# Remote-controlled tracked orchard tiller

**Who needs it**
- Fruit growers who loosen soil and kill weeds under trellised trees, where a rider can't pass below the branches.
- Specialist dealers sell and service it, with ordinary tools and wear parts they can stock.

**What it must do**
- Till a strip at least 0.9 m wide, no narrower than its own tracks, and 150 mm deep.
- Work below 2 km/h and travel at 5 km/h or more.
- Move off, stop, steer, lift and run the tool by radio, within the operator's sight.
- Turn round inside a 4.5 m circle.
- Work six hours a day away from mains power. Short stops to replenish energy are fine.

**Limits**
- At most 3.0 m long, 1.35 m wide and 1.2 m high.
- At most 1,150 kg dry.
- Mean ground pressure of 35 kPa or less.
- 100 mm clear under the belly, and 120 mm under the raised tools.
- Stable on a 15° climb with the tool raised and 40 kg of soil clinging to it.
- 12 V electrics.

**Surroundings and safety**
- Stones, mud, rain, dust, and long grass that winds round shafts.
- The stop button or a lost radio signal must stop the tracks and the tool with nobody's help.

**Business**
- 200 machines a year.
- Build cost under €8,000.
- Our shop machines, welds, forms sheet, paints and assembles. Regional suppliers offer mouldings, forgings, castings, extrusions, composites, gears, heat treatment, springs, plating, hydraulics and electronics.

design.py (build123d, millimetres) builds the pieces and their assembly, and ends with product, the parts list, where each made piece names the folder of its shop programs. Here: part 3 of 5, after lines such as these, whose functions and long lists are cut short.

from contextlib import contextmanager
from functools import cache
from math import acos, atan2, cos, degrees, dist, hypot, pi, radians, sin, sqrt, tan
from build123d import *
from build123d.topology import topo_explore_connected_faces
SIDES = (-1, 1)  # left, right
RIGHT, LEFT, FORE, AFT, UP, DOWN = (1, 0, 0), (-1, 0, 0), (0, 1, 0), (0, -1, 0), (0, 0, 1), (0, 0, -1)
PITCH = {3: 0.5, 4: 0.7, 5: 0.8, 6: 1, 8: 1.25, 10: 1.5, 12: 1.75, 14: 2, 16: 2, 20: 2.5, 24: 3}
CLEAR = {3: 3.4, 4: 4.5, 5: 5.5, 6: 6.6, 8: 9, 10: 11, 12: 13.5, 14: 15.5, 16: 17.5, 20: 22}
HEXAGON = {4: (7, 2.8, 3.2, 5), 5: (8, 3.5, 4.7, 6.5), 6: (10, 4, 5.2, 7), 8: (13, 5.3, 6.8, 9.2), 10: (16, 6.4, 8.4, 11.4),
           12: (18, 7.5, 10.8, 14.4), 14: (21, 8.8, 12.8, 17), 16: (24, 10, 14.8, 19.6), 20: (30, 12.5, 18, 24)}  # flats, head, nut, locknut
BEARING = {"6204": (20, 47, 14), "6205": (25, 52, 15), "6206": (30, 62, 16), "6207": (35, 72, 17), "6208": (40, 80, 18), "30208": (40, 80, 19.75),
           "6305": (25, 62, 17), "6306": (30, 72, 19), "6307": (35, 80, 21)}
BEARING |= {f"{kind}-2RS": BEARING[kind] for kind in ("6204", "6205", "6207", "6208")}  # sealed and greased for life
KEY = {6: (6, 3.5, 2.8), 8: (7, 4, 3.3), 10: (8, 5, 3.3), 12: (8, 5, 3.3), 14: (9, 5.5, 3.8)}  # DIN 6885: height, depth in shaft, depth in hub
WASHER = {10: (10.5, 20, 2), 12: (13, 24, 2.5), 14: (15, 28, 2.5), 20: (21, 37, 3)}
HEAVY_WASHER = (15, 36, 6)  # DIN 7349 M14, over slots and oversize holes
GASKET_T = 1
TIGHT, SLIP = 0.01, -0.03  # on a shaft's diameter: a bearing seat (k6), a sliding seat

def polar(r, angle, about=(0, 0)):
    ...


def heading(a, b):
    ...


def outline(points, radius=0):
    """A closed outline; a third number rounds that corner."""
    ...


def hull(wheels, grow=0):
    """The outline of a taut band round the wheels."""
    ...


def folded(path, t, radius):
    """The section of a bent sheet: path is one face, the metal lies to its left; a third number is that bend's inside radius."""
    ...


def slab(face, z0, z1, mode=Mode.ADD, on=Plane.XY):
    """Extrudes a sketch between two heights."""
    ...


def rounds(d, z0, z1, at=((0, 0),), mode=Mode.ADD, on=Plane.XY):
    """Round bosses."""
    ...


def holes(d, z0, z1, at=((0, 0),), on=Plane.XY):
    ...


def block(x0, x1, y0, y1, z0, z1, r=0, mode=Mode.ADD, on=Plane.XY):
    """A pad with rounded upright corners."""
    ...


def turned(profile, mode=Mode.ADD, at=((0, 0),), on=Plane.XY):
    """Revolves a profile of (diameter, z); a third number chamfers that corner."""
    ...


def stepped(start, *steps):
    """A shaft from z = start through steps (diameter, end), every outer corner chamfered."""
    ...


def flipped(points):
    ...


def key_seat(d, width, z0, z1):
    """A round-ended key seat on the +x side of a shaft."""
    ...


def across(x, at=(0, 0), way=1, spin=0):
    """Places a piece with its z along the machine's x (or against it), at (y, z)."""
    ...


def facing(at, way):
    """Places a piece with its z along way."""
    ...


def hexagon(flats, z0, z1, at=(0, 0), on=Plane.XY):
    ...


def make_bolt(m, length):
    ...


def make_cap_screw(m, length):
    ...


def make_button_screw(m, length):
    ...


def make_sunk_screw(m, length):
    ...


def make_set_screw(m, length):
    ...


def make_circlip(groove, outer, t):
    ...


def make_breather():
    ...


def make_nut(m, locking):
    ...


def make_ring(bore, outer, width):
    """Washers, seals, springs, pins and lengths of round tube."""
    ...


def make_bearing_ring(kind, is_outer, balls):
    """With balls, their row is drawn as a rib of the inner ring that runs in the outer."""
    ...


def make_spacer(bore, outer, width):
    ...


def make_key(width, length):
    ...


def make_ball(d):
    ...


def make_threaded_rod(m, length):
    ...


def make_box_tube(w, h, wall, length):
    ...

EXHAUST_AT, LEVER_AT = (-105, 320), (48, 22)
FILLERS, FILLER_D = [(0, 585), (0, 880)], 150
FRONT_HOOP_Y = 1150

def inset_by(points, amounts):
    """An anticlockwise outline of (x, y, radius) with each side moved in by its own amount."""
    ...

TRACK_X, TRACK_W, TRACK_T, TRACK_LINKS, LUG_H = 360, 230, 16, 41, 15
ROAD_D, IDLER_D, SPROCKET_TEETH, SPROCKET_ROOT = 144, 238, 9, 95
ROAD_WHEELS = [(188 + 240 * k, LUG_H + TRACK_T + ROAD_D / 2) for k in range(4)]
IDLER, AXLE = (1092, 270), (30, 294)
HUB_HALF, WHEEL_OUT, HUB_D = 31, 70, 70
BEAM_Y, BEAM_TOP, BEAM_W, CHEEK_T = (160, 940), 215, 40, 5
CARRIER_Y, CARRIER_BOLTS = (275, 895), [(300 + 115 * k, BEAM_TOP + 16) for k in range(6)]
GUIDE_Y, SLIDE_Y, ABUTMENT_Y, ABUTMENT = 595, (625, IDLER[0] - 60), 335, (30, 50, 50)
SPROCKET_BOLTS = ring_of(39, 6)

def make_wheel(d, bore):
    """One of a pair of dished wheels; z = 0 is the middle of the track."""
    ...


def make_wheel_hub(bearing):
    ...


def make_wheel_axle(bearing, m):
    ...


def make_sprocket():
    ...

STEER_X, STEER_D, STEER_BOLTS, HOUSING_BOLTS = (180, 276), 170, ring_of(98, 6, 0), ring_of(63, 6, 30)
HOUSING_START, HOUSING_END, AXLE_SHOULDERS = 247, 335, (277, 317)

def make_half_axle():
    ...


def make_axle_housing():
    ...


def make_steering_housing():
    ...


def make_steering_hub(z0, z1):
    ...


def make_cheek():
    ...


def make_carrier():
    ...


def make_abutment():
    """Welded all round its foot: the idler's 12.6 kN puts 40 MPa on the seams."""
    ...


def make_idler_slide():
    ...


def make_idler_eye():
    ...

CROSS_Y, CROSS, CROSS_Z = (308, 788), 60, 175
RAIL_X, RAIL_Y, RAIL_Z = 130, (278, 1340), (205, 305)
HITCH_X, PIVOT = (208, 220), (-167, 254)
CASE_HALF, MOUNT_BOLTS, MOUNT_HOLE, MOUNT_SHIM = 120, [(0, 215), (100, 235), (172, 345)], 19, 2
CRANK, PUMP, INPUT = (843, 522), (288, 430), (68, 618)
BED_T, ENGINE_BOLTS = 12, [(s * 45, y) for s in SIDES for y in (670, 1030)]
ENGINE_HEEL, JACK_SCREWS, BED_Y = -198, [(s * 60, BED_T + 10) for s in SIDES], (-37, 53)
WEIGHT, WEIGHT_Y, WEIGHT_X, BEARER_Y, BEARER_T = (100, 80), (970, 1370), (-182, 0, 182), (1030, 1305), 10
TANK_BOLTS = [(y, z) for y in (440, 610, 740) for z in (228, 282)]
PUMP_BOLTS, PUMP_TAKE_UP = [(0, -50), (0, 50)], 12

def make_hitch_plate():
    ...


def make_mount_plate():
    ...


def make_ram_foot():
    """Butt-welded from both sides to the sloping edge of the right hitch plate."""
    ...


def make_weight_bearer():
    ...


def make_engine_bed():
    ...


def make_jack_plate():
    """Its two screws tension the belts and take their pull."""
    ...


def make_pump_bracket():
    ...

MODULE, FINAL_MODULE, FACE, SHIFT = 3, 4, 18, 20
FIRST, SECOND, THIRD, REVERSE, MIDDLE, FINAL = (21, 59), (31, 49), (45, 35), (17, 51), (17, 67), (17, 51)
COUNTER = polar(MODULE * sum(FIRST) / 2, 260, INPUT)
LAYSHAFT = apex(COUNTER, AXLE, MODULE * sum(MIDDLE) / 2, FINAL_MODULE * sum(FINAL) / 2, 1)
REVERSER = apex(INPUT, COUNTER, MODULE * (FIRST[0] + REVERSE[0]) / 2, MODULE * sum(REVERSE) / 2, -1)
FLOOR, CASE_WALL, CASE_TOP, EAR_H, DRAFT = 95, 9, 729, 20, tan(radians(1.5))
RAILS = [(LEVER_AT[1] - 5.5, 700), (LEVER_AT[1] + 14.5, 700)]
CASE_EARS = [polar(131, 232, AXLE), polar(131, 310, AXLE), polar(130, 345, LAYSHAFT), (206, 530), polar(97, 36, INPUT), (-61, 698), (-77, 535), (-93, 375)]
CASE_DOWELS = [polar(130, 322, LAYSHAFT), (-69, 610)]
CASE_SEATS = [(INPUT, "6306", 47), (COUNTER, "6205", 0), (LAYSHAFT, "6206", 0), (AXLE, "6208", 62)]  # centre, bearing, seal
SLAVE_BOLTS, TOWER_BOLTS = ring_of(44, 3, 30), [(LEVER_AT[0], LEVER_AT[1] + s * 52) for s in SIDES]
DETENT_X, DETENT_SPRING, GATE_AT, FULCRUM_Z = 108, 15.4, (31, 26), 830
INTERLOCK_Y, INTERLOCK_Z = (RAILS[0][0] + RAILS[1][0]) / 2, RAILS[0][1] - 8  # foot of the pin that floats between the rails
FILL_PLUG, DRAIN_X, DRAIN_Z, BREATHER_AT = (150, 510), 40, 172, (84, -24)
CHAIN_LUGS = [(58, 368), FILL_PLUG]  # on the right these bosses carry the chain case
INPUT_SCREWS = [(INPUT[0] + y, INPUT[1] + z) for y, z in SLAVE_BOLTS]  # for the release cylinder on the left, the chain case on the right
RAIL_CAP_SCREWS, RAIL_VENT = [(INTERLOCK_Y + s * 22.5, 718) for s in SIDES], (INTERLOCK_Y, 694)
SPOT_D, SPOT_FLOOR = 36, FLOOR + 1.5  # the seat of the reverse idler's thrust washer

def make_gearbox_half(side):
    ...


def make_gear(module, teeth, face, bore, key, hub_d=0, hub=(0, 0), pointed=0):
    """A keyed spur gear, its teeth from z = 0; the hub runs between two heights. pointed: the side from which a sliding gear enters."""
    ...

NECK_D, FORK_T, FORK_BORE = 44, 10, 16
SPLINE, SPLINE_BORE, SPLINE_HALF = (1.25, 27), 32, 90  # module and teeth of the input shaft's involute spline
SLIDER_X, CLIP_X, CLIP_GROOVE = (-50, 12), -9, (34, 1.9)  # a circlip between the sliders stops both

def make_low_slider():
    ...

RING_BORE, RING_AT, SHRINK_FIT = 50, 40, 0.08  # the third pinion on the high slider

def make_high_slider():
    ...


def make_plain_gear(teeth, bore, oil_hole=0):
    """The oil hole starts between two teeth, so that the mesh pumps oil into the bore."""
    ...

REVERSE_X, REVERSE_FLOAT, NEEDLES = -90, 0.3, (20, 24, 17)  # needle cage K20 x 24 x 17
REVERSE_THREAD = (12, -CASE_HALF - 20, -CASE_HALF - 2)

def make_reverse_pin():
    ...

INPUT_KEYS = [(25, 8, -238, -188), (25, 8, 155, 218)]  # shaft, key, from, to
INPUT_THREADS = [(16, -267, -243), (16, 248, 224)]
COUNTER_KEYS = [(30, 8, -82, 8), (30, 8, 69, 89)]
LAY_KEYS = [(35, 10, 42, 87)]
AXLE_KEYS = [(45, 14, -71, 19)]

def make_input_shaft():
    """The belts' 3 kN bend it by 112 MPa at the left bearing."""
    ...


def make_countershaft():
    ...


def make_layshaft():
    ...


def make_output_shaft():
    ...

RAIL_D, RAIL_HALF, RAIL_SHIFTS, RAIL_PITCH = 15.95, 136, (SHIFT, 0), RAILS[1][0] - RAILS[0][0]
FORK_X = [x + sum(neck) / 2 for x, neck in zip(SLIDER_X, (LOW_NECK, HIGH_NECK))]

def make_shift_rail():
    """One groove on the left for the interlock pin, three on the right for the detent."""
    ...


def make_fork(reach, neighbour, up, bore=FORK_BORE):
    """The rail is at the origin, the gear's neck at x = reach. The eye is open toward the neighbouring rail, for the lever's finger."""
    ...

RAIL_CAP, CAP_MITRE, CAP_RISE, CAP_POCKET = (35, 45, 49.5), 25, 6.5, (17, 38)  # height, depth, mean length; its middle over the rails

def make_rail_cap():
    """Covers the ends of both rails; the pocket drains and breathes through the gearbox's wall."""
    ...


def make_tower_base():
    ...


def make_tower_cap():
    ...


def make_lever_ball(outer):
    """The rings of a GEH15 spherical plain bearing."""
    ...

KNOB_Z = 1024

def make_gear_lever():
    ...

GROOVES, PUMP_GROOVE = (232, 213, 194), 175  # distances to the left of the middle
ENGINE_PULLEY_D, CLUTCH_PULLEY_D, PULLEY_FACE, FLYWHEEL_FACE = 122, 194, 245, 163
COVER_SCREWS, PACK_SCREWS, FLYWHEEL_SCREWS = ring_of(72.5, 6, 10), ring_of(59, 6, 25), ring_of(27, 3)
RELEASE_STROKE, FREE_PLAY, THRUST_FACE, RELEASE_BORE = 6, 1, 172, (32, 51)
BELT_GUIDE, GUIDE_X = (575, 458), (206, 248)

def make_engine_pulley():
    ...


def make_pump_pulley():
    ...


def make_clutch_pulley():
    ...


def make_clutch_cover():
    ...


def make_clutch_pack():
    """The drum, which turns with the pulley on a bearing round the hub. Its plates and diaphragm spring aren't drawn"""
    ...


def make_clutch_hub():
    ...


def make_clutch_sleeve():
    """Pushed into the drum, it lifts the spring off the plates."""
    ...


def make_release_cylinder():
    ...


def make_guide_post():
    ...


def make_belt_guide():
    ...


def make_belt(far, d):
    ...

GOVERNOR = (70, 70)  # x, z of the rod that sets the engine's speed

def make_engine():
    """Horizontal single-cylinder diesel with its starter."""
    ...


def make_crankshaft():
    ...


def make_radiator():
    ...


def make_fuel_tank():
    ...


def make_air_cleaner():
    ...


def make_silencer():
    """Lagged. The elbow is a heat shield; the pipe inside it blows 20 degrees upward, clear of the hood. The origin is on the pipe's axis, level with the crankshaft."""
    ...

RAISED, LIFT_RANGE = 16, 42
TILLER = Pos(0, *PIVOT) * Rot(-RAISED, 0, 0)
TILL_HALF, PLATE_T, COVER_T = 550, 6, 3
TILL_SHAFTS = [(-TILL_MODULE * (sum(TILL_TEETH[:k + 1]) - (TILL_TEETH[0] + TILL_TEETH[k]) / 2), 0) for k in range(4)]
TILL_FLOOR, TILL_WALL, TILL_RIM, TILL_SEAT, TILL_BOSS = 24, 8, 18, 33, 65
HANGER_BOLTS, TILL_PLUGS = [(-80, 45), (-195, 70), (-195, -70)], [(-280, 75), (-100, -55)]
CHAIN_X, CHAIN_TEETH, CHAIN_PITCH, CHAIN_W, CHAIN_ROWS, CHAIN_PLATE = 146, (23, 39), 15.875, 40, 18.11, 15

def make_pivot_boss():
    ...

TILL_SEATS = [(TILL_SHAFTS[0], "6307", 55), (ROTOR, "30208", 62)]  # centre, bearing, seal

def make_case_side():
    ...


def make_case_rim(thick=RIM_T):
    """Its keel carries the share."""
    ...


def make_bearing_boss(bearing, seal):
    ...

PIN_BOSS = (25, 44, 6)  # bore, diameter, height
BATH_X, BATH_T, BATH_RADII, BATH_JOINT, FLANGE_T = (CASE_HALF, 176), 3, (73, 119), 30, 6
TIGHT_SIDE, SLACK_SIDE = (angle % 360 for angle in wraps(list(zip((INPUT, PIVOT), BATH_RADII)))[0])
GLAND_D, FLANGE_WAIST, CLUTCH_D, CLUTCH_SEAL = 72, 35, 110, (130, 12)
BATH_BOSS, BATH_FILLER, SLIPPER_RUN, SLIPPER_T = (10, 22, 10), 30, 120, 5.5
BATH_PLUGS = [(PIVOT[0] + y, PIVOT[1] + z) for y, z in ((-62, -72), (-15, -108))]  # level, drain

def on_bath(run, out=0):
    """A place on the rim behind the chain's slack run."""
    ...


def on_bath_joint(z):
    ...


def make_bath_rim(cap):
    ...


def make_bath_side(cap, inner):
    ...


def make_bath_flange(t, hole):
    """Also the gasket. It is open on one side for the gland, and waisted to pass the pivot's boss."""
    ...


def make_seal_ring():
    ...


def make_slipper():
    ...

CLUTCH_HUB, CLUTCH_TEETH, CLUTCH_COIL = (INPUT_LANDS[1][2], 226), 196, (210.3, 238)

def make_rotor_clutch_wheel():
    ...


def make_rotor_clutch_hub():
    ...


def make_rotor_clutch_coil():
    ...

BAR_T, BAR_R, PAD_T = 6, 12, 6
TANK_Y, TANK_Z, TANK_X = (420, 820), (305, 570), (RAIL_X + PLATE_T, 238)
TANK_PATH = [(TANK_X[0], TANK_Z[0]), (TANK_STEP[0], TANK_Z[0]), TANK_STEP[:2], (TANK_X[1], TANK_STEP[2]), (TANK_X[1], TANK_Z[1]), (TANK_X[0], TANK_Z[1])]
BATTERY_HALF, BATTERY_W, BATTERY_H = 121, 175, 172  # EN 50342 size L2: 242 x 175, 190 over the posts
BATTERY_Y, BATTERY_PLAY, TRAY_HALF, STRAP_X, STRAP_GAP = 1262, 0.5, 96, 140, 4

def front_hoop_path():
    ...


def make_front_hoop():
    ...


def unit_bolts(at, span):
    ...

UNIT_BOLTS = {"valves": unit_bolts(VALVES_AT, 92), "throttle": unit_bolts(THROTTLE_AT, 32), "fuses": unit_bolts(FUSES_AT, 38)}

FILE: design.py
def make_tank_back():
    with BuildPart() as back:
        slab(outline([(410, 210), (765, 210), (830, 292), (830, 490), (930, 510), (930, 638), (410, 638)], 8), 0, PLATE_T)
        holes(CLEAR[8], 0, PLATE_T, TANK_BOLTS)
        holes(6, 0, PLATE_T, [p for pair in UNIT_BOLTS.values() for p in pair])
    return back.part


FILTER_AT, SUCTION_AT, TANK_DRAIN = (192, 785), (175, 480), (175, 680)


def make_tank_shell():
    z0, z1 = TANK_Z
    with BuildPart() as shell:
        slab(folded(TANK_PATH, 2, 3), -TANK_Y[1], -TANK_Y[0], on=Plane.XZ)
        holes(36.4, z1 - 2, z1, [FILTER_AT])
        holes(36.4, z0, z0 + 2, [SUCTION_AT, TANK_DRAIN])
    return shell.part


def make_tank_end():
    with BuildPart() as end:
        slab(outline(inset_by([(x, z, 5 * (x > TANK_X[0])) for x, z in TANK_PATH], [-3] * 5 + [0])), 0, 2)
    return end.part


def make_tank_boss():
    with BuildPart() as boss:
        turned([(20, -3), (36, -3, 0.5), (36, 0), (44, 0), (44, 12, 1), (20, 12)])
    return boss.part


def make_tank_fitting(d, high):
    with BuildPart() as fitting:
        turned([(0, -13), (20, -13), (20, 0), (30, 0), (30, 12), (d, 12), (d, high, 4), (0, high)])
        hexagon(32, 0, 10)
    return fitting.part


def make_valve_block():
    with BuildPart() as valves:
        block(-102, 102, -28, 28, 0, 40, 3)
        rounds(32, 40, 84, [(x, 0) for x in range(-68, 69, 34)])
        holes(CLEAR[6], 0, 40, unit_bolts((0, 0), 92))
    return valves.part


def make_pump():
    with BuildPart() as pump:
        block(-40, 40, -42, 42, 40, 118, 14)
        slab(hull([((0, -50), 13), ((0, 0), 38), ((0, 50), 13), ((0, 0), 38)]), 118, RAIL_X)
        rounds(36.5, RAIL_X, RAIL_X + 5)
        holes(8, 118, RAIL_X, PUMP_BOLTS)
        holes(24.1, 60, RAIL_X + 5)
    return pump.part


def make_pump_shaft():
    with BuildPart() as shaft:
        stepped(60.2, (24, 150), (18 + SLIP, 184), (12, 204))
        key_seat(18, 6, 153, 181)
    return shaft.part


def make_throttle_actuator():
    with BuildPart() as body:
        block(-42, 42, -16, 30, 0, 5, 4)
        block(-24, 24, -16, 30, 5, 38, 4)
        holes(10.1, -20, 24, [(16, 22)], Plane.YZ)
        holes(CLEAR[6], 0, 5, unit_bolts((0, 0), 32))
    return body.part


def make_fuse_block():
    with BuildPart() as fuses:
        block(-46, 46, -36, 36, 0, 5, 4)
        block(-30, 30, -36, 36, 5, 42, 4)
        rounds(30, 42, 52)
        block(-4, 4, -20, 20, 52, 66, 2)
        holes(CLEAR[6], 0, 5, unit_bolts((0, 0), 38))
    return fuses.part


def make_battery():
    with BuildPart() as battery:
        block(-BATTERY_HALF, BATTERY_HALF, -BATTERY_W / 2, BATTERY_W / 2, 0, BATTERY_H, 6)
        rounds(17, BATTERY_H, 190, [(s * 92, -58) for s in SIDES])
    return battery.part


def make_battery_tray():
    with BuildPart() as tray:
        slab(folded([(-TRAY_HALF, 30), (-TRAY_HALF, 0), (TRAY_HALF, 0), (TRAY_HALF, 30)], 4, 4), -STRAP_X - 12, STRAP_X + 12, on=Plane.YZ)
        holes(CLEAR[8], 0, 4, [(s * STRAP_X, 0) for s in SIDES])
    return tray.part


def make_battery_stop():
    with BuildPart() as stop:
        slab(outline([(-50, 0), (50, 0), (50, 24, 6), (-50, 24, 6)]), 0, 4)
    return stop.part


def make_battery_strap():
    with BuildPart() as strap:
        block(-STRAP_X - 14, STRAP_X + 14, -16, 16, 0, 8, 6)
        holes(CLEAR[8], 0, 8, [(s * STRAP_X, 0) for s in SIDES])
    return strap.part


def make_right_rail():
    with BuildPart() as rail:
        add(make_box_tube(60, RAIL_Z[1] - RAIL_Z[0], 4, RAIL_Y[1] - RAIL_Y[0]))
        holes(11, 25, 31, [(z - sum(RAIL_Z) / 2, RAIL_Y[1] - y) for y, z in TANK_BOLTS], Plane.YZ)
    return rail.part


# ---------------------------------------------------------------- parts list and order of assembly
S235, S355, C45, CRMO, MNCR, IRON, BRONZE = "mild steel S235", "structural steel S355", "steel C45", "alloy steel 42CrMo4", "case-hardening steel 16MnCr5", "cast iron", "phosphor bronze"
CARD = "card"  # oil-proof gasket paper
BLACK, RED, BLUE, GREY, ZINC, STEEL = "#17181c paint", "#c8182b paint", "#2f4a86 paint", "#3a3c40 paint", "zinc steel", "steel"
RUBBER, PLASTIC = "black rubber", "black plastic"
PIECES, MAKERS, PLACES, BODIES, JOINS, JOINTS, COUPLES, STOPS, SPRINGS, LOOPS, FOLLOWERS, DRIVES = {}, {}, {}, {"frame": []}, [], [], [], [], [], [], [], []
STEPS = [[]]
HAND = {-1: "left", 1: "right"}


def made(name, material, finish, maker, *sizes, **words):
    PIECES.setdefault(name, {"folder": name.lower().replace(" ", "_"), "material": material, "finish": finish, **words})
    MAKERS[name] = (maker, sizes)
    return name


def bought(name, what, maker, *sizes, **words):
    PIECES.setdefault(name, {"bought": what, **words})
    MAKERS[name] = (maker, sizes)
    return name


def thread(male, d, z0, z1, pitch=None):
    return {"male": male, "d": d, "pitch": pitch or PITCH[d], "from": [0, 0, z0], "to": [0, 0, z1]}


def place(piece, at, body="frame"):
    PLACES.setdefault(piece, []).append(at)
    copy = f"{piece}-{len(PLACES[piece])}"
    BODIES.setdefault(body, []).append(copy)
    return copy


def step(copies, way, travel, **words):
    STEPS[-1].append({"put": copies, **({"from": [round(v, 6) for v in way], "travel": travel} if STEPS[-1] and way else {}), **words})


def put(piece, at, way=None, travel=60, body="frame", **joins):
    """Adds a copy as the next step; weld=[...], press=[...] and so on join it to copies that are there.
    Keys, dowels, seals and clinch nuts are drawn without the oversize that makes them tight"""
    copy = place(piece, at, body)
    step([copy], way, travel)
    JOINS.extend([copy, other, kind] for kind, others in joins.items() for other in others)
    return copy


def then(way, travel):
    """The last step has another leg, further out."""
    last = STEPS[-1][-1]
    if "from" in last:
        last["path"] = [[round(v * last["travel"], 3) for v in last.pop("from")]]
        del last["travel"]
    last["path"].append([round(v * travel, 3) for v in way])


def lay_on(copy):
    step([copy], None, 0, in_place="wound")


@contextmanager
def group(name, way=None, travel=300):
    """A sub-assembly, built aside."""
    STEPS.append([])
    yield
    steps = STEPS.pop()
    first = not STEPS[-1]
    STEPS[-1].append({"group": name, "steps": steps})
    step([f"@{name}"], None if first else way, travel)


def axis_of(at, sign=1):
    return tuple(Plane(at).z_dir * sign)


def place_of(copy):
    piece, _, number = copy.rpartition("-")
    return PLACES[piece][int(number) - 1]


SCREWS = {"Bolt": ("ISO4017", make_bolt), "Cap screw": ("ISO4762", make_cap_screw), "Button screw": ("ISO7380", make_button_screw), "Set screw": ("ISO4026", make_set_screw),
          "Countersunk screw": ("ISO10642", make_sunk_screw)}


def bolt(m, length, at, body="frame", kind="Bolt", into=None, finish=None):
    """A screw in metal without a locknut is set in threadlocker. Class 8.8, at the blades 10.9.
    into: the copy that has the tapped hole, and the depths under the head between which it is tapped."""
    standard, maker = SCREWS[kind]
    name = f"{'Painted screw' if finish else kind} M{m}x{length}"
    if into:
        host, near, far = into
        ends = [[round(v, 3) for v in (place_of(host).inverse() * at * Pos(0, 0, -z)).position] for z in (near, far)]
        tapping = {"male": False, "d": m, "pitch": PITCH[m], "from": ends[0], "to": ends[1]}
        threads = PIECES[host.rpartition("-")[0]].setdefault("threads", [])
        if tapping not in threads:
            threads.append(tapping)
    return put(bought(name, f"{standard} M{m}x{length}", maker, m, length, finish=finish or ZINC), at, axis_of(at), length + 2, body)


def nut(m, at, body="frame", locking=True, travel=None, finish=ZINC):
    name = f"{'Black l' if finish != ZINC else 'L'}ocknut M{m}" if locking else f"Nut M{m}"
    return put(bought(name, f"{'ISO10511' if locking else 'ISO4032'} M{m}", make_nut, m, locking, finish=finish), at, axis_of(at), travel or 1.5 * m + 8, body)


def washer(m, at, body="frame", travel=35):
    return put(bought(f"Washer M{m}", f"ISO7089 M{m}", make_ring, *WASHER[m], finish=ZINC), at, axis_of(at), travel, body)


def heavy_bolt(length, at, *legs):
    """An M14 bolt on a thick washer; legs: the rest of their way in."""
    put(bought("Heavy washer M14", "hardened washer DIN 7349, 15 x 36 x 6", make_ring, *HEAVY_WASHER, finish=ZINC, material=C45), at, axis_of(at), 10)
    for leg in legs:
        then(*leg)
    bolt(14, length, at * Pos(0, 0, HEAVY_WASHER[2]))
    for leg in legs:
        then(*leg)


def breather(at):
    put(bought("Breather", "breather plug M10 with dust filter", make_breather, finish="brass", grams=22, threads=[thread(True, 10, 0, -8)]), at, axis_of(at), 12)


def bearing(kind, at, inner_body, outer_body, way, travel=60, shaft=None, housing=None):
    """Each pair is located crosswise between shoulders."""
    bore, outer, width = BEARING[kind]
    grams = {"6204-2RS": 110, "6205-2RS": 130, "6206": 200, "6207-2RS": 290, "6208": 370, "6208-2RS": 380, "30208": 420, "6305": 230, "6306": 350, "6307": 460}.get(kind)
    what = f"BEARING {kind}" if not grams else f"{'taper roller' if kind[0] == '3' else 'ball'} bearing {kind}, {bore} x {outer} x {width}"
    words = lambda share: {"grams": round(grams * share), "finish": STEEL, "material": "bearing steel 100Cr6"} if grams else {}
    rings = [place(bought(f"Bearing {kind} inner ring", what, make_bearing_ring, kind, False, bool(grams), **words(0.3)), at, inner_body),
             place(bought(f"Bearing {kind} outer ring", what, make_bearing_ring, kind, True, bool(grams), **words(0.7)), at, outer_body)]
    step(rings, way, travel)
    JOINS.extend([ring, seat, "press"] for ring, seat in zip(rings, (shaft, housing)) if seat)
    return rings


def seal(bore, outer, width, at, housing, way, body="frame", travel=40, cassette=False):
    names = (f"Shaft seal {bore}x{outer}", f"double-lip shaft seal {bore} x {outer} x {width}") if bore else (f"Sealing cap {outer}", f"rubber-coated sealing cap {outer} x {width}")
    if cassette:
        names = (f"Cassette seal {bore}x{outer}", f"cassette shaft seal for mud, with labyrinth and its own sleeve, {bore} x {outer} x {width}")
    piece = bought(*names, make_ring, bore, outer, width, material="rubber NBR", finish=RUBBER, grams=outer * width // 18)
    return put(piece, at, way, travel, body, press=[housing])


def keys(seats, shaft, body):
    for d, width, z0, z1 in seats:
        size = f"{width}x{KEY[width][0]}x{z1 - z0}"
        piece = bought(f"Key {size}", f"parallel key DIN 6885 A {size}", make_key, width, z1 - z0, material=C45, finish=STEEL)
        put(piece, place_of(shaft) * Pos(d / 2 - KEY[width][1], 0, z0), tuple(Plane(place_of(shaft)).x_dir), 12, body, press=[shaft])


def spacer(bore, outer, width, at, way, body, travel=60):
    """One spacer on each shaft is faced at assembly to set the end play; all are drawn at their nominal width"""
    return put(made(f"Spacer {bore}x{width}", C45, STEEL, make_spacer, bore + 0.2, outer, width), at, way, travel, body)


def hinge(body, at, on="frame", x=0, axis=LEFT, **words):
    """Shafts count positive the way the wheels roll forward."""
    JOINTS.append({"name": body, "type": "hinge", "on": on, "moves": body, "at": [x, *at], "axis": axis, **words})
    return body


def slide(body, on, at, axis, travel, **words):
    JOINTS.append({"name": body, "type": "slide", "on": on, "moves": body, "at": at, "axis": axis, "range": travel, **words})
    return body


def mesh(centre, teeth, spin, other, other_teeth):
    """How a gear is turned so that it meshes with the given one."""
    line = heading(centre, other)
    return line + 180 + 180 / other_teeth - (spin - line) * teeth / other_teeth


def geared(follows, drive, wheel, pinion, teeth):
    COUPLES.append({"follows": follows, "drive": drive, "ratio": -teeth[0] / teeth[1], "between": [wheel, pinion]})


def fit_frame():
    """One MIG weldment, painted afterwards."""
    span, found = TRACK_X - BEAM_W / 2 - CHEEK_T, {}
    cross = made("Cross member", S235, BLACK, make_box_tube, CROSS, CROSS, 5, 2 * span)
    rear = put(cross, across(-span, (CROSS_Y[0], CROSS_Z)))
    plate = made("Hitch plate", S355, BLACK, make_hitch_plate)
    found[-1] = put(plate, across(-HITCH_X[1]), LEFT, 140, weld=[rear])
    sill = put(made("Gearbox sill", S235, BLACK, make_box_tube, 40, 40, 4, 2 * HITCH_X[0]), across(-HITCH_X[0], (-10, 140)), RIGHT, weld=[found[-1]])
    found[1] = put(plate, across(HITCH_X[0]), RIGHT, 140, weld=[rear, sill])
    put(made("Cylinder foot", S355, BLACK, make_ram_foot), across(HITCH_X[0]), UP, weld=[found[1]])
    for s in SIDES:
        put(made("Pivot boss", S355, BLACK, make_pivot_boss, threads=[thread(False, 20, 0, 22)]), across(s * HITCH_X[0], PIVOT, -s, -90), (-s, 0, 0), weld=[found[s]])
    for x in (-RAIL_X, CASE_HALF + MOUNT_SHIM):
        put(made("Gearbox mount", S355, BLACK, make_mount_plate), across(x), UP, weld=[rear, sill])
    length, height = RAIL_Y[1] - RAIL_Y[0], RAIL_Z[1] - RAIL_Z[0]
    rails = [put(piece, facing((s * (RAIL_X - 30), RAIL_Y[1], sum(RAIL_Z) / 2), AFT), UP, weld=[rear]) for s, piece in
             zip(SIDES, (made("Left rail", S235, BLACK, make_box_tube, 60, height, 4, length), made("Right rail", S235, BLACK, make_right_rail)))]
    front = put(cross, across(-span, (CROSS_Y[1], CROSS_Z)), DOWN, weld=rails)
    beds = [put(made("Engine bed", S235, BLACK, make_engine_bed), Pos(0, y, RAIL_Z[1]), UP, weld=rails) for _, y in ENGINE_BOLTS[:2]]
    put(made("Jack plate", S235, BLACK, make_jack_plate), facing((0, ENGINE_BOLTS[0][1] + BED_Y[0], RAIL_Z[1]), AFT), UP, weld=beds[:1] + rails)
    for y in BEARER_Y:
        put(made("Weight bearer", S235, BLACK, make_weight_bearer), Pos(0, y, RAIL_Z[0] - BEARER_T), DOWN, weld=rails)
    put(made("Belt guide post", S235, BLACK, make_guide_post), Pos(0, BELT_GUIDE[0], 0), LEFT, 30, weld=rails[:1])
    put(made("Pump bracket", S235, BLACK, make_pump_bracket), across(-RAIL_X - 8, PUMP), LEFT, 30, weld=rails[:1])
    half = front_hoop_path()[0][0] - BAR_T
    bar = put(made("Front bar", S235, BLACK, make_box_tube, 30, 40, 3, 2 * half), across(-half, (FRONT_HOOP_Y, RAIL_Z[1] + 20)), UP, weld=rails)
    put(made("Front hoop", S235, BLACK, make_front_hoop), Pos(0, FRONT_HOOP_Y, 0), UP, weld=[bar])
    tray = put(made("Battery tray", S235, BLACK, make_battery_tray), Pos(0, BATTERY_Y, RAIL_Z[1]), UP, weld=rails)
    for x in (-BATTERY_HALF - BATTERY_PLAY - 4, BATTERY_HALF + BATTERY_PLAY):
        put(made("Battery stop", S235, BLACK, make_battery_stop), across(x, (BATTERY_Y, RAIL_Z[1] + 4)), UP, weld=[tray])
    for s in SIDES:
        x, out = s * TRACK_X, (s, 0, 0)
        cheek = made("Beam cheek", S355, BLACK, make_cheek)
        inner = put(cheek, across(x - s * (BEAM_W + CHEEK_T) / 2 - CHEEK_T / 2), out, weld=[rear, front])
        beam = put(made("Track beam", S235, BLACK, make_box_tube, BEAM_W, 60, 4, BEAM_Y[1] - BEAM_Y[0]), facing((x, BEAM_Y[1], BEAM_TOP - 30), AFT), out, weld=[inner])
        outer = put(cheek, across(x + s * (BEAM_W + CHEEK_T) / 2 - CHEEK_T / 2), out, weld=[beam])
        for k, at in enumerate(ROAD_WHEELS):
            found[s, k] = put(made("Road wheel hub", S355, BLACK, make_wheel_hub, "6204"), across(x, at), out, 80, weld=[inner, outer])
    return found

def fit_wheel_pair(name, x, at, hub, kind, m, wheel, d):
    body, (bore, _, width) = hinge(name, at, x=x), BEARING[kind]
    end = WHEEL_OUT + m + 6
    piece = made(f"{wheel} axle", C45, "blackened steel", make_wheel_axle, kind, m, threads=[thread(True, m, s * end, s * (WHEEL_OUT - 2)) for s in SIDES])
    first = bearing(kind, across(x - HUB_HALF, at), body, "frame", LEFT, 20, housing=hub)
    axle = put(piece, across(x, at), RIGHT, 130, body, press=first[:1])
    bearing(kind, across(x + HUB_HALF - width, at), body, "frame", RIGHT, 85, axle, hub)
    for s in SIDES:
        put(made(wheel, IRON, BLACK, make_wheel, d, bore), across(x, at, s), (s, 0, 0), end - HUB_HALF + 1, body)
        nut(m, across(x + s * WHEEL_OUT, at, s), body, finish="blackened steel")


def fit_tensioner(s):
    x, z = s * TRACK_X, IDLER[1]
    with group(f"{HAND[s]} tensioner", UP, 200):
        carrier = put(made("Tensioner carrier", S235, BLACK, make_carrier), facing((x, CARRIER_Y[1], BEAM_TOP + 15), AFT))
        put(made("Slide guide", S235, BLACK, make_box_tube, 50, 50, 4.5, CARRIER_Y[1] - GUIDE_Y), facing((x, CARRIER_Y[1], z), AFT), UP, weld=[carrier])
        put(made("Abutment", S235, BLACK, make_abutment), facing((x, ABUTMENT_Y + ABUTMENT[2], z), AFT), UP, weld=[carrier])
        with group(f"{HAND[s]} idler slide", FORE, 620):
            bar = put(made("Idler slide", S235, BLACK, make_idler_slide, threads=[thread(False, 20, 0, -40)]), facing((x, SLIDE_Y[0], z), AFT))
            eye = put(made("Idler eye", S235, BLACK, make_idler_eye), across(x - 10, IDLER), FORE, weld=[bar])
            hub = put(made("Idler hub", S355, BLACK, make_wheel_hub, "6205"), across(x, IDLER), RIGHT, weld=[eye])
            fit_wheel_pair(f"{HAND[s]} idler", x, IDLER, hub, "6205-2RS", 20, "Idler wheel", IDLER_D)
            put(bought("Tension screw", "ROD M20x360", make_threaded_rod, 20, 360), facing((x, SLIDE_Y[0] + 35, z), FORE), AFT, 40)
            nut(20, facing((x, SLIDE_Y[0], z), AFT), locking=False, travel=340)
            nut(20, facing((x, ABUTMENT_Y + ABUTMENT[2] + HEXAGON[20][2], z), AFT), locking=False, travel=120)
        nut(20, facing((x, ABUTMENT_Y, z), AFT), travel=40)
    for at in CARRIER_BOLTS:
        bolt(10, 65, across(x + s * (BEAM_W / 2 + CHEEK_T), at, s))
        nut(10, across(x - s * (BEAM_W / 2 + CHEEK_T), at, -s))


def dowel(at, host, body="frame"):
    put(bought("Dowel 8x30", "ISO2338 8x30", make_ring, 0, 8, 30), at, LEFT, 30, body, press=[host])


NEUTRAL = {"lever.tilt": 8.85}


def fit_interlock(rails):
    """A rail that leaves neutral pushes the pin into the other rail's groove."""
    at = [-DETENT_X, INTERLOCK_Y + 1, INTERLOCK_Z]
    body = slide("interlock", "frame", at, FORE, [-2, 0], after=NEUTRAL)
    pin = put(bought("Interlock pin", "ISO2338 6x28", make_ring, 0, 6, 28), Pos(*at), UP, 50, body)
    bolt(10, 10, Pos(-DETENT_X, INTERLOCK_Y, CASE_TOP + 1.3), kind="Set screw")
    STOPS.extend({"joint": body, "at": end, "between": [pin, rail]} for end, rail in zip((-2, 0), rails))


def fit_gearbox():
    """Built up in the right half. The joint, the rail caps, the plugs and the mounting bolts are set in liquid sealant."""
    a, b, c, d, r = (hinge(n, at) for n, at in (("input shaft", INPUT), ("countershaft", COUNTER), ("layshaft", LAYSHAFT), ("output shaft", AXLE), ("reverse idler", REVERSER)))
    spin_a = spin_b = heading(INPUT, COUNTER)
    spin_c = mesh(COUNTER, MIDDLE[0], spin_b, LAYSHAFT, MIDDLE[1])
    spin_d = mesh(LAYSHAFT, FINAL[0], spin_c, AXLE, FINAL[1])
    on_a, on_b, on_c, on_d = (lambda x, at=at, spin=spin: across(x, at, 1, spin) for at, spin in ((INPUT, spin_a), (COUNTER, spin_b), (LAYSHAFT, spin_c), (AXLE, spin_d)))
    gear = lambda name, *sizes: made(name, MNCR, STEEL, make_gear, *sizes)
    case = put(made("Gearbox right half", IRON, BLACK, make_gearbox_half, 1), across(0))
    # An anvil backs these two bearings through the seals' bores; those of the two blind seats are pressed on their shafts first.
    rings = [bearing(kind, across(FLOOR, at), body, "frame", LEFT, 130, housing=case)[0] for (at, kind, sealed), body in zip(CASE_SEATS, (a, b, c, d)) if sealed]
    with group("countershaft", LEFT):
        counter = put(made("Countershaft", MNCR, STEEL, make_countershaft), on_b(0), body=b)
        keys(COUNTER_KEYS, counter, b)
        put(gear("Third wheel", MODULE, THIRD[1], FACE, 30, 8, 44, (-4, FACE), -1), on_b(72), RIGHT, 60, b)
        spacer(25, 33, 5, on_b(90), RIGHT, b)
        bearing(CASE_SEATS[1][1], across(FLOOR, COUNTER), b, "frame", RIGHT, 30, counter, case)
    with group("layshaft", LEFT):
        lay = put(made("Layshaft", MNCR, STEEL, make_layshaft), on_c(0), body=c)
        keys(LAY_KEYS, lay, c)
        middle = put(gear("Middle wheel", MODULE, MIDDLE[1], 25, 35, 10, 56, (0, 50)), on_c(40), RIGHT, 90, c)
        spacer(30, 40, 5, on_c(90), RIGHT, c)
        bearing(CASE_SEATS[2][1], across(FLOOR, LAYSHAFT), c, "frame", RIGHT, 30, lay, case)
    with group("output shaft", LEFT):
        out = put(made("Output shaft", CRMO, STEEL, make_output_shaft), on_d(0), body=d)
        keys(AXLE_KEYS, out, d)
        final = put(gear("Final wheel", FINAL_MODULE, FINAL[1], 40, 45, 14, 70, (-52, 40)), on_d(-20), LEFT, 240, d)
        spacer(45, 52, 23, on_d(-FLOOR), LEFT, d, 170)
    low, high = slide("low slider", a, [-41, *INPUT], RIGHT, [-2 * SHIFT, 0]), slide("high slider", a, [41, *INPUT], RIGHT, [-SHIFT, SHIFT])
    with group("input shaft", LEFT, 380):
        shaft = put(made("Input shaft", CRMO, STEEL, make_input_shaft, threads=[thread(True, *t) for t in INPUT_THREADS]), on_a(0), body=a)
        clip = bought("Circlip 36", "circlip DIN 471, 36 x 1.75", make_circlip, CLIP_GROOVE[0], 42, 1.75, material="spring steel", finish="blackened steel", flexible=True)
        middle_stop = put(clip, on_a(CLIP_X - 1.75 / 2), LEFT, 270, a, snap=[shaft])
        sliders, rails = [], []
        for k, (name, travel) in enumerate((("Low", [-2 * SHIFT, 0]), ("High", [-SHIFT, SHIFT]))):
            body = slide(f"{name.lower()} rail", "frame", [0, *RAILS[k]], RIGHT, travel, **({"after": {**NEUTRAL, "interlock": -2}} if k else {}))
            way, neighbour = heading(RAILS[k], INPUT), 180 * k
            with group(body, (SIDES[k], 0, 0), 330):
                rails.append(put(made("Shift rail", C45, STEEL, make_shift_rail), across(RAIL_SHIFTS[k], RAILS[k], 1, neighbour), body=body))
                fork = put(made(f"{name} fork", C45, STEEL, make_fork, dist(RAILS[k], INPUT), neighbour - way, -SIDES[k]), across(FORK_X[k] - FORK_T / 2, RAILS[k], 1, way), (SIDES[k], 0, 0), 110, body)
                pin = spring_pin(4, 20, facing((FORK_X[k], *polar(-4, neighbour, RAILS[k])), (0, SIDES[k], 0)), body, rails[-1])
                JOINS.append([pin, fork, "press"])
                sliders.append(put(made(f"{name} slider", MNCR, STEEL, (make_low_slider, make_high_slider)[k]), on_a(SLIDER_X[k]), (0, *polar(1, way)), 70, (low, high)[k]))
                if k:
                    put(made("Third pinion", MNCR, STEEL, make_plain_gear, THIRD[0], RING_BORE), on_a(SLIDER_X[k] + RING_AT), RIGHT, 100, high, press=sliders[-1:])
            LOOPS.append({"between": [body, (low, high)[k]], "at": [FORK_X[k], *INPUT], "axis": RIGHT})  # the slider's neck turns in the fork
        ends = [spacer(30, 40, FLOOR - SPLINE_HALF, on_a(x), way, a, 190) for x, way in ((-FLOOR, LEFT), (SPLINE_HALF, RIGHT))]
    for joint, at, pair in ((low, -2 * SHIFT, [sliders[0], ends[0]]), (low, 0, [sliders[0], middle_stop]), (high, -SHIFT, [sliders[1], middle_stop]), (high, SHIFT, [sliders[1], ends[1]])):
        STOPS.append({"joint": joint, "at": at, "between": pair})
    put(gear("Second wheel", MODULE, SECOND[1], FACE, 30, 8, 0, (0, 0), 1), on_b(-8), LEFT, 300, b)
    first = put(gear("First wheel", MODULE, FIRST[1], FACE, 30, 8, 48, (0, 42), -1), on_b(-50), LEFT, 300, b)
    back = put(gear("Reverse wheel", MODULE, REVERSE[1], FACE, 30, 8, 48, (0, 40)), on_b(REVERSE_X), LEFT, 300, b)
    spacer(25, 33, 5, on_b(-FLOOR), LEFT, b)
    JOINS.extend([ring, journal, "press"] for ring, journal in zip(rings, (shaft, out)))
    for (at, kind, _), body, journal in zip(CASE_SEATS[1:], (b, c, d), (counter, lay, out)):  # these are warmed to 100 C, and slide on
        bearing(kind, across(-FLOOR, at, -1), body, "frame", LEFT, 190, journal, "Gearbox left half-1")
    for at in CASE_DOWELS:
        dowel(across(-12, at), case)
    with group("gearbox cover", LEFT, 280):
        half = put(made("Gearbox left half", IRON, BLACK, make_gearbox_half, -1), across(0))
        bearing(CASE_SEATS[0][1], across(-FLOOR, INPUT, -1), a, "frame", RIGHT, 130, shaft, half)
        with group("reverse idler", RIGHT, 130):
            at = across(REVERSE_X, REVERSER, 1, mesh(COUNTER, REVERSE[1], spin_b, REVERSER, REVERSE[0]) + 0.3)
            put(made("Reverse pin", MNCR, STEEL, make_reverse_pin, threads=[thread(True, *REVERSE_THREAD)]), across(0, REVERSER), press=[half])
            cage = bought("Needle cage", "needle roller cage K20 x 24 x 17", make_ring, NEEDLES[0] + 0.03, *NEEDLES[1:], finish=STEEL, material="bearing steel 100Cr6", grams=11)
            put(cage, at * Pos(0, 0, 0.5), LEFT, 80, r)
            idler = put(made("Reverse idler", MNCR, STEEL, make_plain_gear, REVERSE[0], NEEDLES[1], 2), at, LEFT, 80, r)
            put(made("Thrust washer", BRONZE, "bronze", make_spacer, 20.1, 32, SPOT_FLOOR + REVERSE_X - REVERSE_FLOAT), across(-SPOT_FLOOR, REVERSER), LEFT)
        washer(12, across(-CASE_HALF, REVERSER, -1))
        nut(12, across(-CASE_HALF - WASHER[12][2], REVERSER, -1))
    geared(r, b, idler, back, REVERSE[::-1])
    for at in CASE_EARS:
        bolt(8, 35, across(-EAR_H, at, -1), kind="Cap screw")
    halves = {-1: half, 1: case}
    for s in SIDES:
        for at, kind, outer in CASE_SEATS:
            if outer:
                width = CASE_HALF - FLOOR - BEARING[kind][2] - 1
                seal(BEARING[kind][0], outer, width, across(s * (CASE_HALF - width), at, s), halves[s], (s, 0, 0), travel=160)
        put(made("Rail cap", S235, BLACK, make_rail_cap), Plane((s * (CASE_HALF + RAIL_CAP[1] / 2), INTERLOCK_Y, RAILS[0][1] + CAP_RISE), UP, (0, s, 0)).location, (s, 0, 0))
        for at in RAIL_CAP_SCREWS:
            bolt(5, 55, across(s * (CASE_HALF + RAIL_CAP[1]), at, s), kind="Cap screw")
    bolt(16, 16, across(-CASE_HALF, FILL_PLUG, -1))
    bolt(10, 10, facing((-DRAIN_X, AXLE[0], DRAIN_Z - 1), DOWN), kind="Set screw")
    fit_interlock(rails)
    geared(b, a, first, sliders[0], FIRST)
    geared(c, b, middle, counter, MIDDLE)
    geared(d, c, final, lay, FINAL)  # the steering clutches slip at 700 Nm each, which limits these teeth to 14 kN
    for (y, z), rail, name in zip(RAILS, rails, ("low", "high")):
        centre = z + 10.44
        body = slide(f"{name} detent", "frame", [DETENT_X, y, centre], UP, [0, 1.6])
        ball = put(bought("Detent ball", "BALL 8", make_ball, 8), Pos(DETENT_X, y, centre), UP, 40, body)
        FOLLOWERS.append({"joint": body, "between": [ball, rail], "toward": -1})
        spring = put(made("Detent spring", "spring steel", STEEL, make_ring, 5.6, 7.6, DETENT_SPRING), Pos(DETENT_X, y, CASE_TOP - DETENT_SPRING), UP, 30)  # 27 N
        SPRINGS.append({"copy": spring, "from": ["frame", [DETENT_X, y, CASE_TOP]], "to": [body, [DETENT_X, y, CASE_TOP - DETENT_SPRING]]})
    with group("lever tower", UP, 80):
        base = put(made("Tower base", S235, BLACK, make_tower_base), Pos(0, 0, CASE_TOP))
        tube = put(made("Tower tube", S235, BLACK, make_ring, 76, 80, FULCRUM_Z - CASE_TOP - 14), Pos(*LEVER_AT, CASE_TOP + 6), UP, weld=[base])
        fulcrum = Pos(*LEVER_AT, FULCRUM_Z)
        cap = put(made("Tower cap", S355, BLACK, make_tower_cap), fulcrum, UP, weld=[tube])
        ball = [place(bought(f"Lever bearing {n} ring", "sealed spherical plain bearing GEH15-2RS", make_lever_ball, n == "outer", finish=STEEL, grams=23), fulcrum, body) for n, body in (("inner", "lever"), ("outer", "frame"))]
        step(ball, UP, 30)
        JOINS.append([ball[1], cap, "press"])
        lever = put(made("Gear lever", C45, BLACK, make_gear_lever, threads=[thread(True, 10, KNOB_Z - FULCRUM_Z + 2, KNOB_Z - FULCRUM_Z - 14)]), fulcrum, UP, 160, "lever", press=ball[:1])
        clip = bought("Circlip 15", "circlip DIN 471, 15 x 1", make_circlip, 14.3, 18.6, 1, material="spring steel", finish="blackened steel", flexible=True)
        put(clip, fulcrum * Pos(0, 0, -9.05), DOWN, 135, "lever", snap=[lever])
    for at in TOWER_BOLTS:
        bolt(8, 16, Pos(*at, CASE_TOP + 6))
    breather(Pos(*BREATHER_AT, CASE_TOP + 6))
    JOINTS.append({"name": "lever", "type": "ball", "on": "frame", "moves": "lever", "at": [*LEVER_AT, FULCRUM_Z], "axis": UP, "range": {"tilt": [0, 17.9], "lean": [-3.8, 0], "turn": [-90, 90]},
                   "after": NEUTRAL})
    LOOPS.append({"between": ["low rail", "lever"], "type": "slot", "at": [*LEVER_AT, RAILS[0][1]], "axis": FORE, "along": UP})
    return shaft, on_a, on_d


def fit_final_drive(s, on_d):
    body, out = hinge(f"{HAND[s]} track", AXLE, x=s * TRACK_X), (s, 0, 0)
    what = "hydraulic steering clutch and spring brake, 700 Nm, with ring cylinder"
    turned_to = across(0, AXLE, s, 100)
    unit = [place(bought("Steering clutch housing", what, make_steering_housing, finish=BLACK, grams=9500), across(0, AXLE, s)),
            place(bought("Steering clutch input hub", what, make_steering_hub, 157, 201.4, finish=STEEL, grams=650), on_d(0) * Rot(90 - 90 * s, 0, 0), "output shaft"),
            place(bought("Steering clutch output hub", what, make_steering_hub, 201.6, 243, finish=STEEL, grams=600), turned_to, body)]
    step(unit, out, 100)
    for at in STEER_BOLTS:
        bolt(10, 25, across(0, AXLE, s) * Pos(*at, HITCH_X[1] + 12))
    with group(f"{HAND[s]} half axle", out, 80):
        housing = put(made("Axle housing", IRON, BLACK, make_axle_housing), across(0, AXLE, s))
        outer = bearing("6208-2RS", across(s * AXLE_SHOULDERS[1], AXLE, s), body, "frame", out, 30, housing=housing)
        axle = put(made("Half axle", CRMO, "blackened steel", make_half_axle, threads=[thread(True, 40, 248, 260, 1.5)]), turned_to, out, 140, body, press=outer[:1])
        spacer(40, 50, AXLE_SHOULDERS[1] - AXLE_SHOULDERS[0], across(s * AXLE_SHOULDERS[0], AXLE, s), (-s, 0, 0), body, 120)  # takes the nut's load off the balls
        bearing("6208-2RS", across(s * AXLE_SHOULDERS[0], AXLE, -s), body, "frame", (-s, 0, 0), 90, axle, housing)
        put(bought("Shaft nut KMK8", "self-locking shaft nut KMK8, M40 x 1.5", make_ring, 40, 58, 11, finish=STEEL, grams=110, threads=[thread(False, 40, 0, 11, 1.5)]), across(s * 248, AXLE, s), (-s, 0, 0), 70, body)
    for at in HOUSING_BOLTS:
        bolt(10, 25, across(0, AXLE, s) * Pos(*at, STEER_X[1] + 12), into=(unit[0], 12, 30))
    put(made("Sprocket", C45, BLACK, make_sprocket), turned_to * Pos(0, 0, TRACK_X - 10), out, 40, body)
    for at in SPROCKET_BOLTS:
        bolt(10, 30, turned_to * Pos(*at, TRACK_X + 10), body)
    DRIVES.append({"joint": body, "by": unit[::2], "rated": 570, "peak": 700, "speed": 860, "brake": True})


def fit_main_clutch(shaft, on_a):
    a, drum, seat = "input shaft", hinge("clutch pulley", INPUT, x=-GROOVES[1]), across(-CASE_HALF, INPUT, -1)
    what = "concentric hydraulic clutch release cylinder with thrust bearing"
    body = slide("clutch release", "frame", [-150, *INPUT], LEFT, [0, RELEASE_STROKE])
    piston = bought("Release piston", what, make_ring, RELEASE_BORE[0], RELEASE_BORE[1] - 0.1, THRUST_FACE - FREE_PLAY - CASE_HALF - 10, finish=STEEL, grams=260)
    unit = [place(bought("Release cylinder", what, make_release_cylinder, finish="aluminium", grams=330), seat), place(piston, seat * Pos(0, 0, 10), body)]
    step(unit, LEFT, 160)
    for at in flipped(SLAVE_BOLTS):
        bolt(6, 16, seat * Pos(*at, 8), kind="Cap screw")
    DRIVES.append({"joint": body, "by": unit, "rated": 2000, "peak": 2470, "speed": 20})  # 1,238 mm2 at 20 bar
    keys(INPUT_KEYS[:1], shaft, a)
    left, what = on_a(0) * Rot(180, 0, 0), "dry two-plate clutch cartridge, 320 Nm, with its bearing and release sleeve"
    lifter = slide("clutch sleeve", drum, [-THRUST_FACE, *INPUT], LEFT, [0, RELEASE_STROKE - FREE_PLAY])
    with group("main clutch", LEFT, 100):
        put(made("Clutch pulley", IRON, "#4b4036 paint", make_clutch_pulley), left, body=drum)
        pack, hub, sleeve = (place(bought(name, what, maker, finish=STEEL, grams=grams), left, carrier) for name, maker, grams, carrier in
                             (("Clutch pack", make_clutch_pack, 3700, drum), ("Clutch hub", make_clutch_hub, 680, a), ("Clutch sleeve", make_clutch_sleeve, 260, lifter)))
        step([pack, hub, sleeve], LEFT, 80)
        for at in PACK_SCREWS:
            bolt(6, 16, left * facing((*at, 182), DOWN), drum, "Cap screw", (pack, 8, 20))
    STOPS.extend([{"joint": body, "at": 0, "between": unit[::-1]}, {"joint": body, "at": RELEASE_STROKE, "between": [unit[1], sleeve]}])  # the sleeve has bottomed in the drum
    FOLLOWERS.append({"joint": lifter, "between": [sleeve, unit[1]], "toward": -1})
    COUPLES.insert(0, {"follows": a, "drive": drum, "ratio": 1, "between": [hub, pack], "friction": True})
    nut(16, left * Pos(0, 0, PULLEY_FACE - 1), a)
    put(made("Clutch cover", IRON, BLUE, make_clutch_cover), left * Pos(0, 0, PULLEY_FACE), LEFT, 40, drum)
    for at in COVER_SCREWS:
        bolt(6, 16, left * Pos(*at, PULLEY_FACE + 6), drum, "Button screw", finish=BLUE)


def fit_bath_half(name, cap):
    """Seam-welded oil-tight; the flange is dressed flat afterwards."""
    rim = put(made(f"{name} rim", S235, BLACK, make_bath_rim, cap), Pos())
    inner = put(made(f"{name} inner side", S235, BLACK, make_bath_side, cap, True), across(BATH_X[0]), LEFT, 20, weld=[rim])
    outer = put(made(f"{name} outer side", S235, BLACK, make_bath_side, cap, False), across(BATH_X[1] - BATH_T), RIGHT, 20, weld=[rim])
    at = on_bath_joint(-GASKET_T / 2 - FLANGE_T if cap else GASKET_T / 2)
    put(made(f"{name} flange", S235, BLACK, make_bath_flange, FLANGE_T, CLEAR[6] if cap else 6), at, axis_of(at, 1 if cap else -1), 20, weld=[rim, inner, outer])
    seats = [across(BATH_X[1], at) for at in BATH_PLUGS] if cap else [on_bath(BATH_FILLER), on_bath(SLIPPER_RUN)]
    for at in seats:
        put(made("Chain case boss", S235, BLACK, make_ring, *BATH_BOSS, threads=[thread(False, 10, 0, BATH_BOSS[2])]), at, axis_of(at), 20, weld=[outer if cap else rim])
    return outer, [at * Pos(0, 0, BATH_BOSS[2]) for at in seats]


def fit_chain_case():
    """It is centred on the input shaft with a mandrel, and set on the gearbox's boss in liquid sealant."""
    with group("chain case", RIGHT, 140):
        outer, (filler, adjuster) = fit_bath_half("Chain case", False)
        put(made("Seal ring", S235, BLACK, make_seal_ring), across(BATH_X[1] - BATH_T, INPUT), RIGHT, 20, weld=[outer])
        slipper = bought("Chain slipper", "polyethylene chain slipper 50 x 46 on a swivel screw M10 x 60", make_slipper, finish=PLASTIC, grams=60, threads=[thread(True, 10, 60, 0)])
        put(slipper, on_bath(SLIPPER_RUN, -BATH_T), axis_of(adjuster, -1), 75)
        then((0, *polar(1, SLACK_SIDE + 90)), 400)
        nut(10, adjuster, locking=False, travel=55)
        breather(filler)
    for at in INPUT_SCREWS:
        bolt(6, 12, across(BATH_X[0] + BATH_T, at), kind="Button screw")
    for at in CHAIN_LUGS:
        washer(10, across(BATH_X[0] + BATH_T, at))
        bolt(10, 16, across(BATH_X[0] + BATH_T + WASHER[10][2], at))


def fit_rotor_clutch(on_a):
    a, what = "input shaft", "electromagnetic tooth clutch 12 V 48 W, 400 Nm, with a 10A-2 sprocket of 23 teeth"
    body = hinge("rotor clutch", INPUT, x=CHAIN_X)
    unit = [place(bought("Rotor clutch coil", what, make_rotor_clutch_coil, finish=ZINC, grams=1500), across(0, INPUT)),
            place(bought("Rotor clutch sprocket", what, make_rotor_clutch_wheel, finish=STEEL, grams=3300), across(0, INPUT), body),
            place(bought("Rotor clutch hub", what, make_rotor_clutch_hub, finish=STEEL, grams=1500), on_a(0), a)]
    step(unit, RIGHT, 135)
    nut(16, on_a(CLUTCH_HUB[1]), a)
    seal(CLUTCH_D, *CLUTCH_SEAL, across(BATH_X[1] - BATH_T + 1, INPUT), "Seal ring-1", RIGHT, travel=80)
    # The controller opens the main clutch while the teeth engage, and the belts slip at a stone.
    DRIVES.append({"joint": body, "by": unit[:2], "rated": 160, "peak": 176, "speed": 8000})
    return unit[:2]


def fit_pump():
    """6.6 l/min at 20 bar is 220 W, which the tank and its back plate give off at about 30 K over the air."""
    body, what, seat = hinge("pump", PUMP, x=-100), "hydraulic gear pump, 3 cc, 160 bar", across(0, PUMP, -1)
    pump = [place(bought("Pump", what, make_pump, finish="aluminium", grams=2300), seat), place(bought("Pump shaft", what, make_pump_shaft, finish=STEEL, grams=500, threads=[thread(True, 12, 204, 184)]), seat, body)]
    step(pump, RIGHT, 80)
    then(UP, 600)
    for at in PUMP_BOLTS:
        bolt(8, 20, seat * Pos(*at, RAIL_X + 8), into=(pump[0], 8, 20))
    keys([(18, 6, 153, 181)], pump[1], body)
    driven = put(made("Pump pulley", IRON, GREY, make_pump_pulley), seat, LEFT, 60, body)
    nut(12, seat * Pos(0, 0, 187), body, finish="blackened steel")
    return driven


def fit_engine(pump_pulley):
    crank, what = hinge("engine", CRANK), "diesel engine, one horizontal cylinder, 23.5 kW at 2200 rpm, 12 V starter and 350 W flywheel alternator"
    unit = [place(bought("Engine", what, make_engine, finish=GREY, grams=140000), Pos(0, *CRANK)),
            place(bought("Crankshaft and flywheel", what, make_crankshaft, finish=BLACK, grams=55000), across(0, CRANK, -1), crank),
            place(bought("Radiator", what, make_radiator, finish=BLACK, grams=9000), Pos(*FILLERS[0], CRANK[1] + 120)),
            place(bought("Fuel tank", what, make_fuel_tank, finish=BLACK, grams=4500), Pos(*FILLERS[1], CRANK[1] + 120)),
            place(bought("Air cleaner", what, make_air_cleaner, finish=BLACK, grams=2000), Pos(60, 425, CRANK[1] + 95)),
            place(bought("Silencer", what, make_silencer, finish="#8b8d92 paint", grams=3500), Pos(*EXHAUST_AT, CRANK[1]))]
    governor = [GOVERNOR[0], CRANK[0] + 170, CRANK[1] + GOVERNOR[1]]
    unit.append(place(bought("Governor rod", what, make_ring, 0, 10, 60, finish="chrome", grams=37), facing(governor, FORE), slide("governor", "frame", governor, FORE, [-20, 0])))
    step(unit, UP, 600)
    for at in ENGINE_BOLTS:
        heavy_bolt(60, facing((*at, RAIL_Z[1]), DOWN))
        nut(14, Pos(*at, RAIL_Z[1] + BED_T + 20))
    for s, (x, z) in zip(SIDES, JACK_SCREWS):
        with group(f"{HAND[s]} jack screw", AFT, 40):
            bolt(12, 60, facing((x, CRANK[0] + ENGINE_HEEL - 60, RAIL_Z[1] + z), AFT))
            nut(12, place_of("Jack plate-1") * facing((x, z, BED_T + HEXAGON[12][2]), DOWN), locking=False, travel=40)
    DRIVES.append({"joint": crank, "by": unit[:2], "rated": 102, "peak": 112, "speed": 13200})
    pulley = put(made("Engine pulley", IRON, GREY, make_engine_pulley), across(0, CRANK, -1), LEFT, 30, crank)
    for at in FLYWHEEL_SCREWS:
        bolt(10, 30, across(0, CRANK, -1) * Pos(*at, 178), crank, "Cap screw", (unit[1], 15, 35))
    belts = [place(bought("Pump belt", "cogged wedge belt XPB 1500", make_belt, PUMP, ENGINE_PULLEY_D, material="rubber", finish=RUBBER, grams=280), across(-PUMP_GROOVE))]
    belts += [place(bought("Drive belt", "cogged wedge belt XPB 2060", make_belt, INPUT, CLUTCH_PULLEY_D, material="rubber", finish=RUBBER, grams=390), across(-x)) for x in GROOVES]
    for belt in belts:
        lay_on(belt)
    put(made("Belt guide sleeve", S235, ZINC, make_ring, 11, 16, GUIDE_X[1] - GUIDE_X[0]), across(-GUIDE_X[1], BELT_GUIDE), LEFT)
    put(made("Belt guide", S235, BLACK, make_belt_guide), across(-GUIDE_X[1] - 4, BELT_GUIDE), LEFT)
    bolt(10, 55, across(-GUIDE_X[1] - 4, BELT_GUIDE, -1))
    COUPLES.insert(0, {"follows": "clutch pulley", "drive": crank, "between": ["Clutch pulley-1", pulley], "belt": belts[1]})
    COUPLES.append({"follows": "pump", "drive": crank, "between": [pump_pulley, pulley], "belt": belts[0]})


def on_tiller(x, at=(0, 0), way=1, spin=0):
    return TILLER * across(x, at, way, spin)


def tiller_way(angle):
    return (0, *polar(1, angle - RAISED))


def fit_case_half(s):
    """One half of the tiller's gear case. After welding it is straightened and its rim is ground flat; then the pair is dowelled, and bored and reamed in line."""
    out, face, body = (s, 0, 0), TILL_FLOOR + TILL_WALL, "lift"
    with group(f"{HAND[s]} tiller case half", out, 150):
        rim = put(made("Tiller case rim", S235, BLACK, make_case_rim), on_tiller(min(s * GASKET_T / 2, s * TILL_FLOOR)), body=body)
        side = put(made("Tiller case side", S355, BLACK, make_case_side), on_tiller(min(s * TILL_FLOOR, s * face)), out, 30, body, weld=[rim])
        seats = [put(made(f"{name} bearing boss", S355, BLACK, make_bearing_boss, kind, outer), on_tiller(0, at, s), out, 30, body, weld=[side])
                 for name, (at, kind, outer) in zip(("Tiller input", "Rotor"), TILL_SEATS)]
        seats += [put(made("Idler pin boss", S355, BLACK, make_ring, *PIN_BOSS), on_tiller(s * face, at, s), out, 20, body, weld=[side]) for at in TILL_SHAFTS[1:3]]
        for at in HANGER_BOLTS:
            post = made("Hanger post", S355, BLACK, make_ring, 12, 30, TILL_BOSS - face, threads=[thread(False, 12, 0, TILL_BOSS - face)])
            put(post, on_tiller(s * face, at, s), out, 20, body, weld=[side])
    return rim, seats
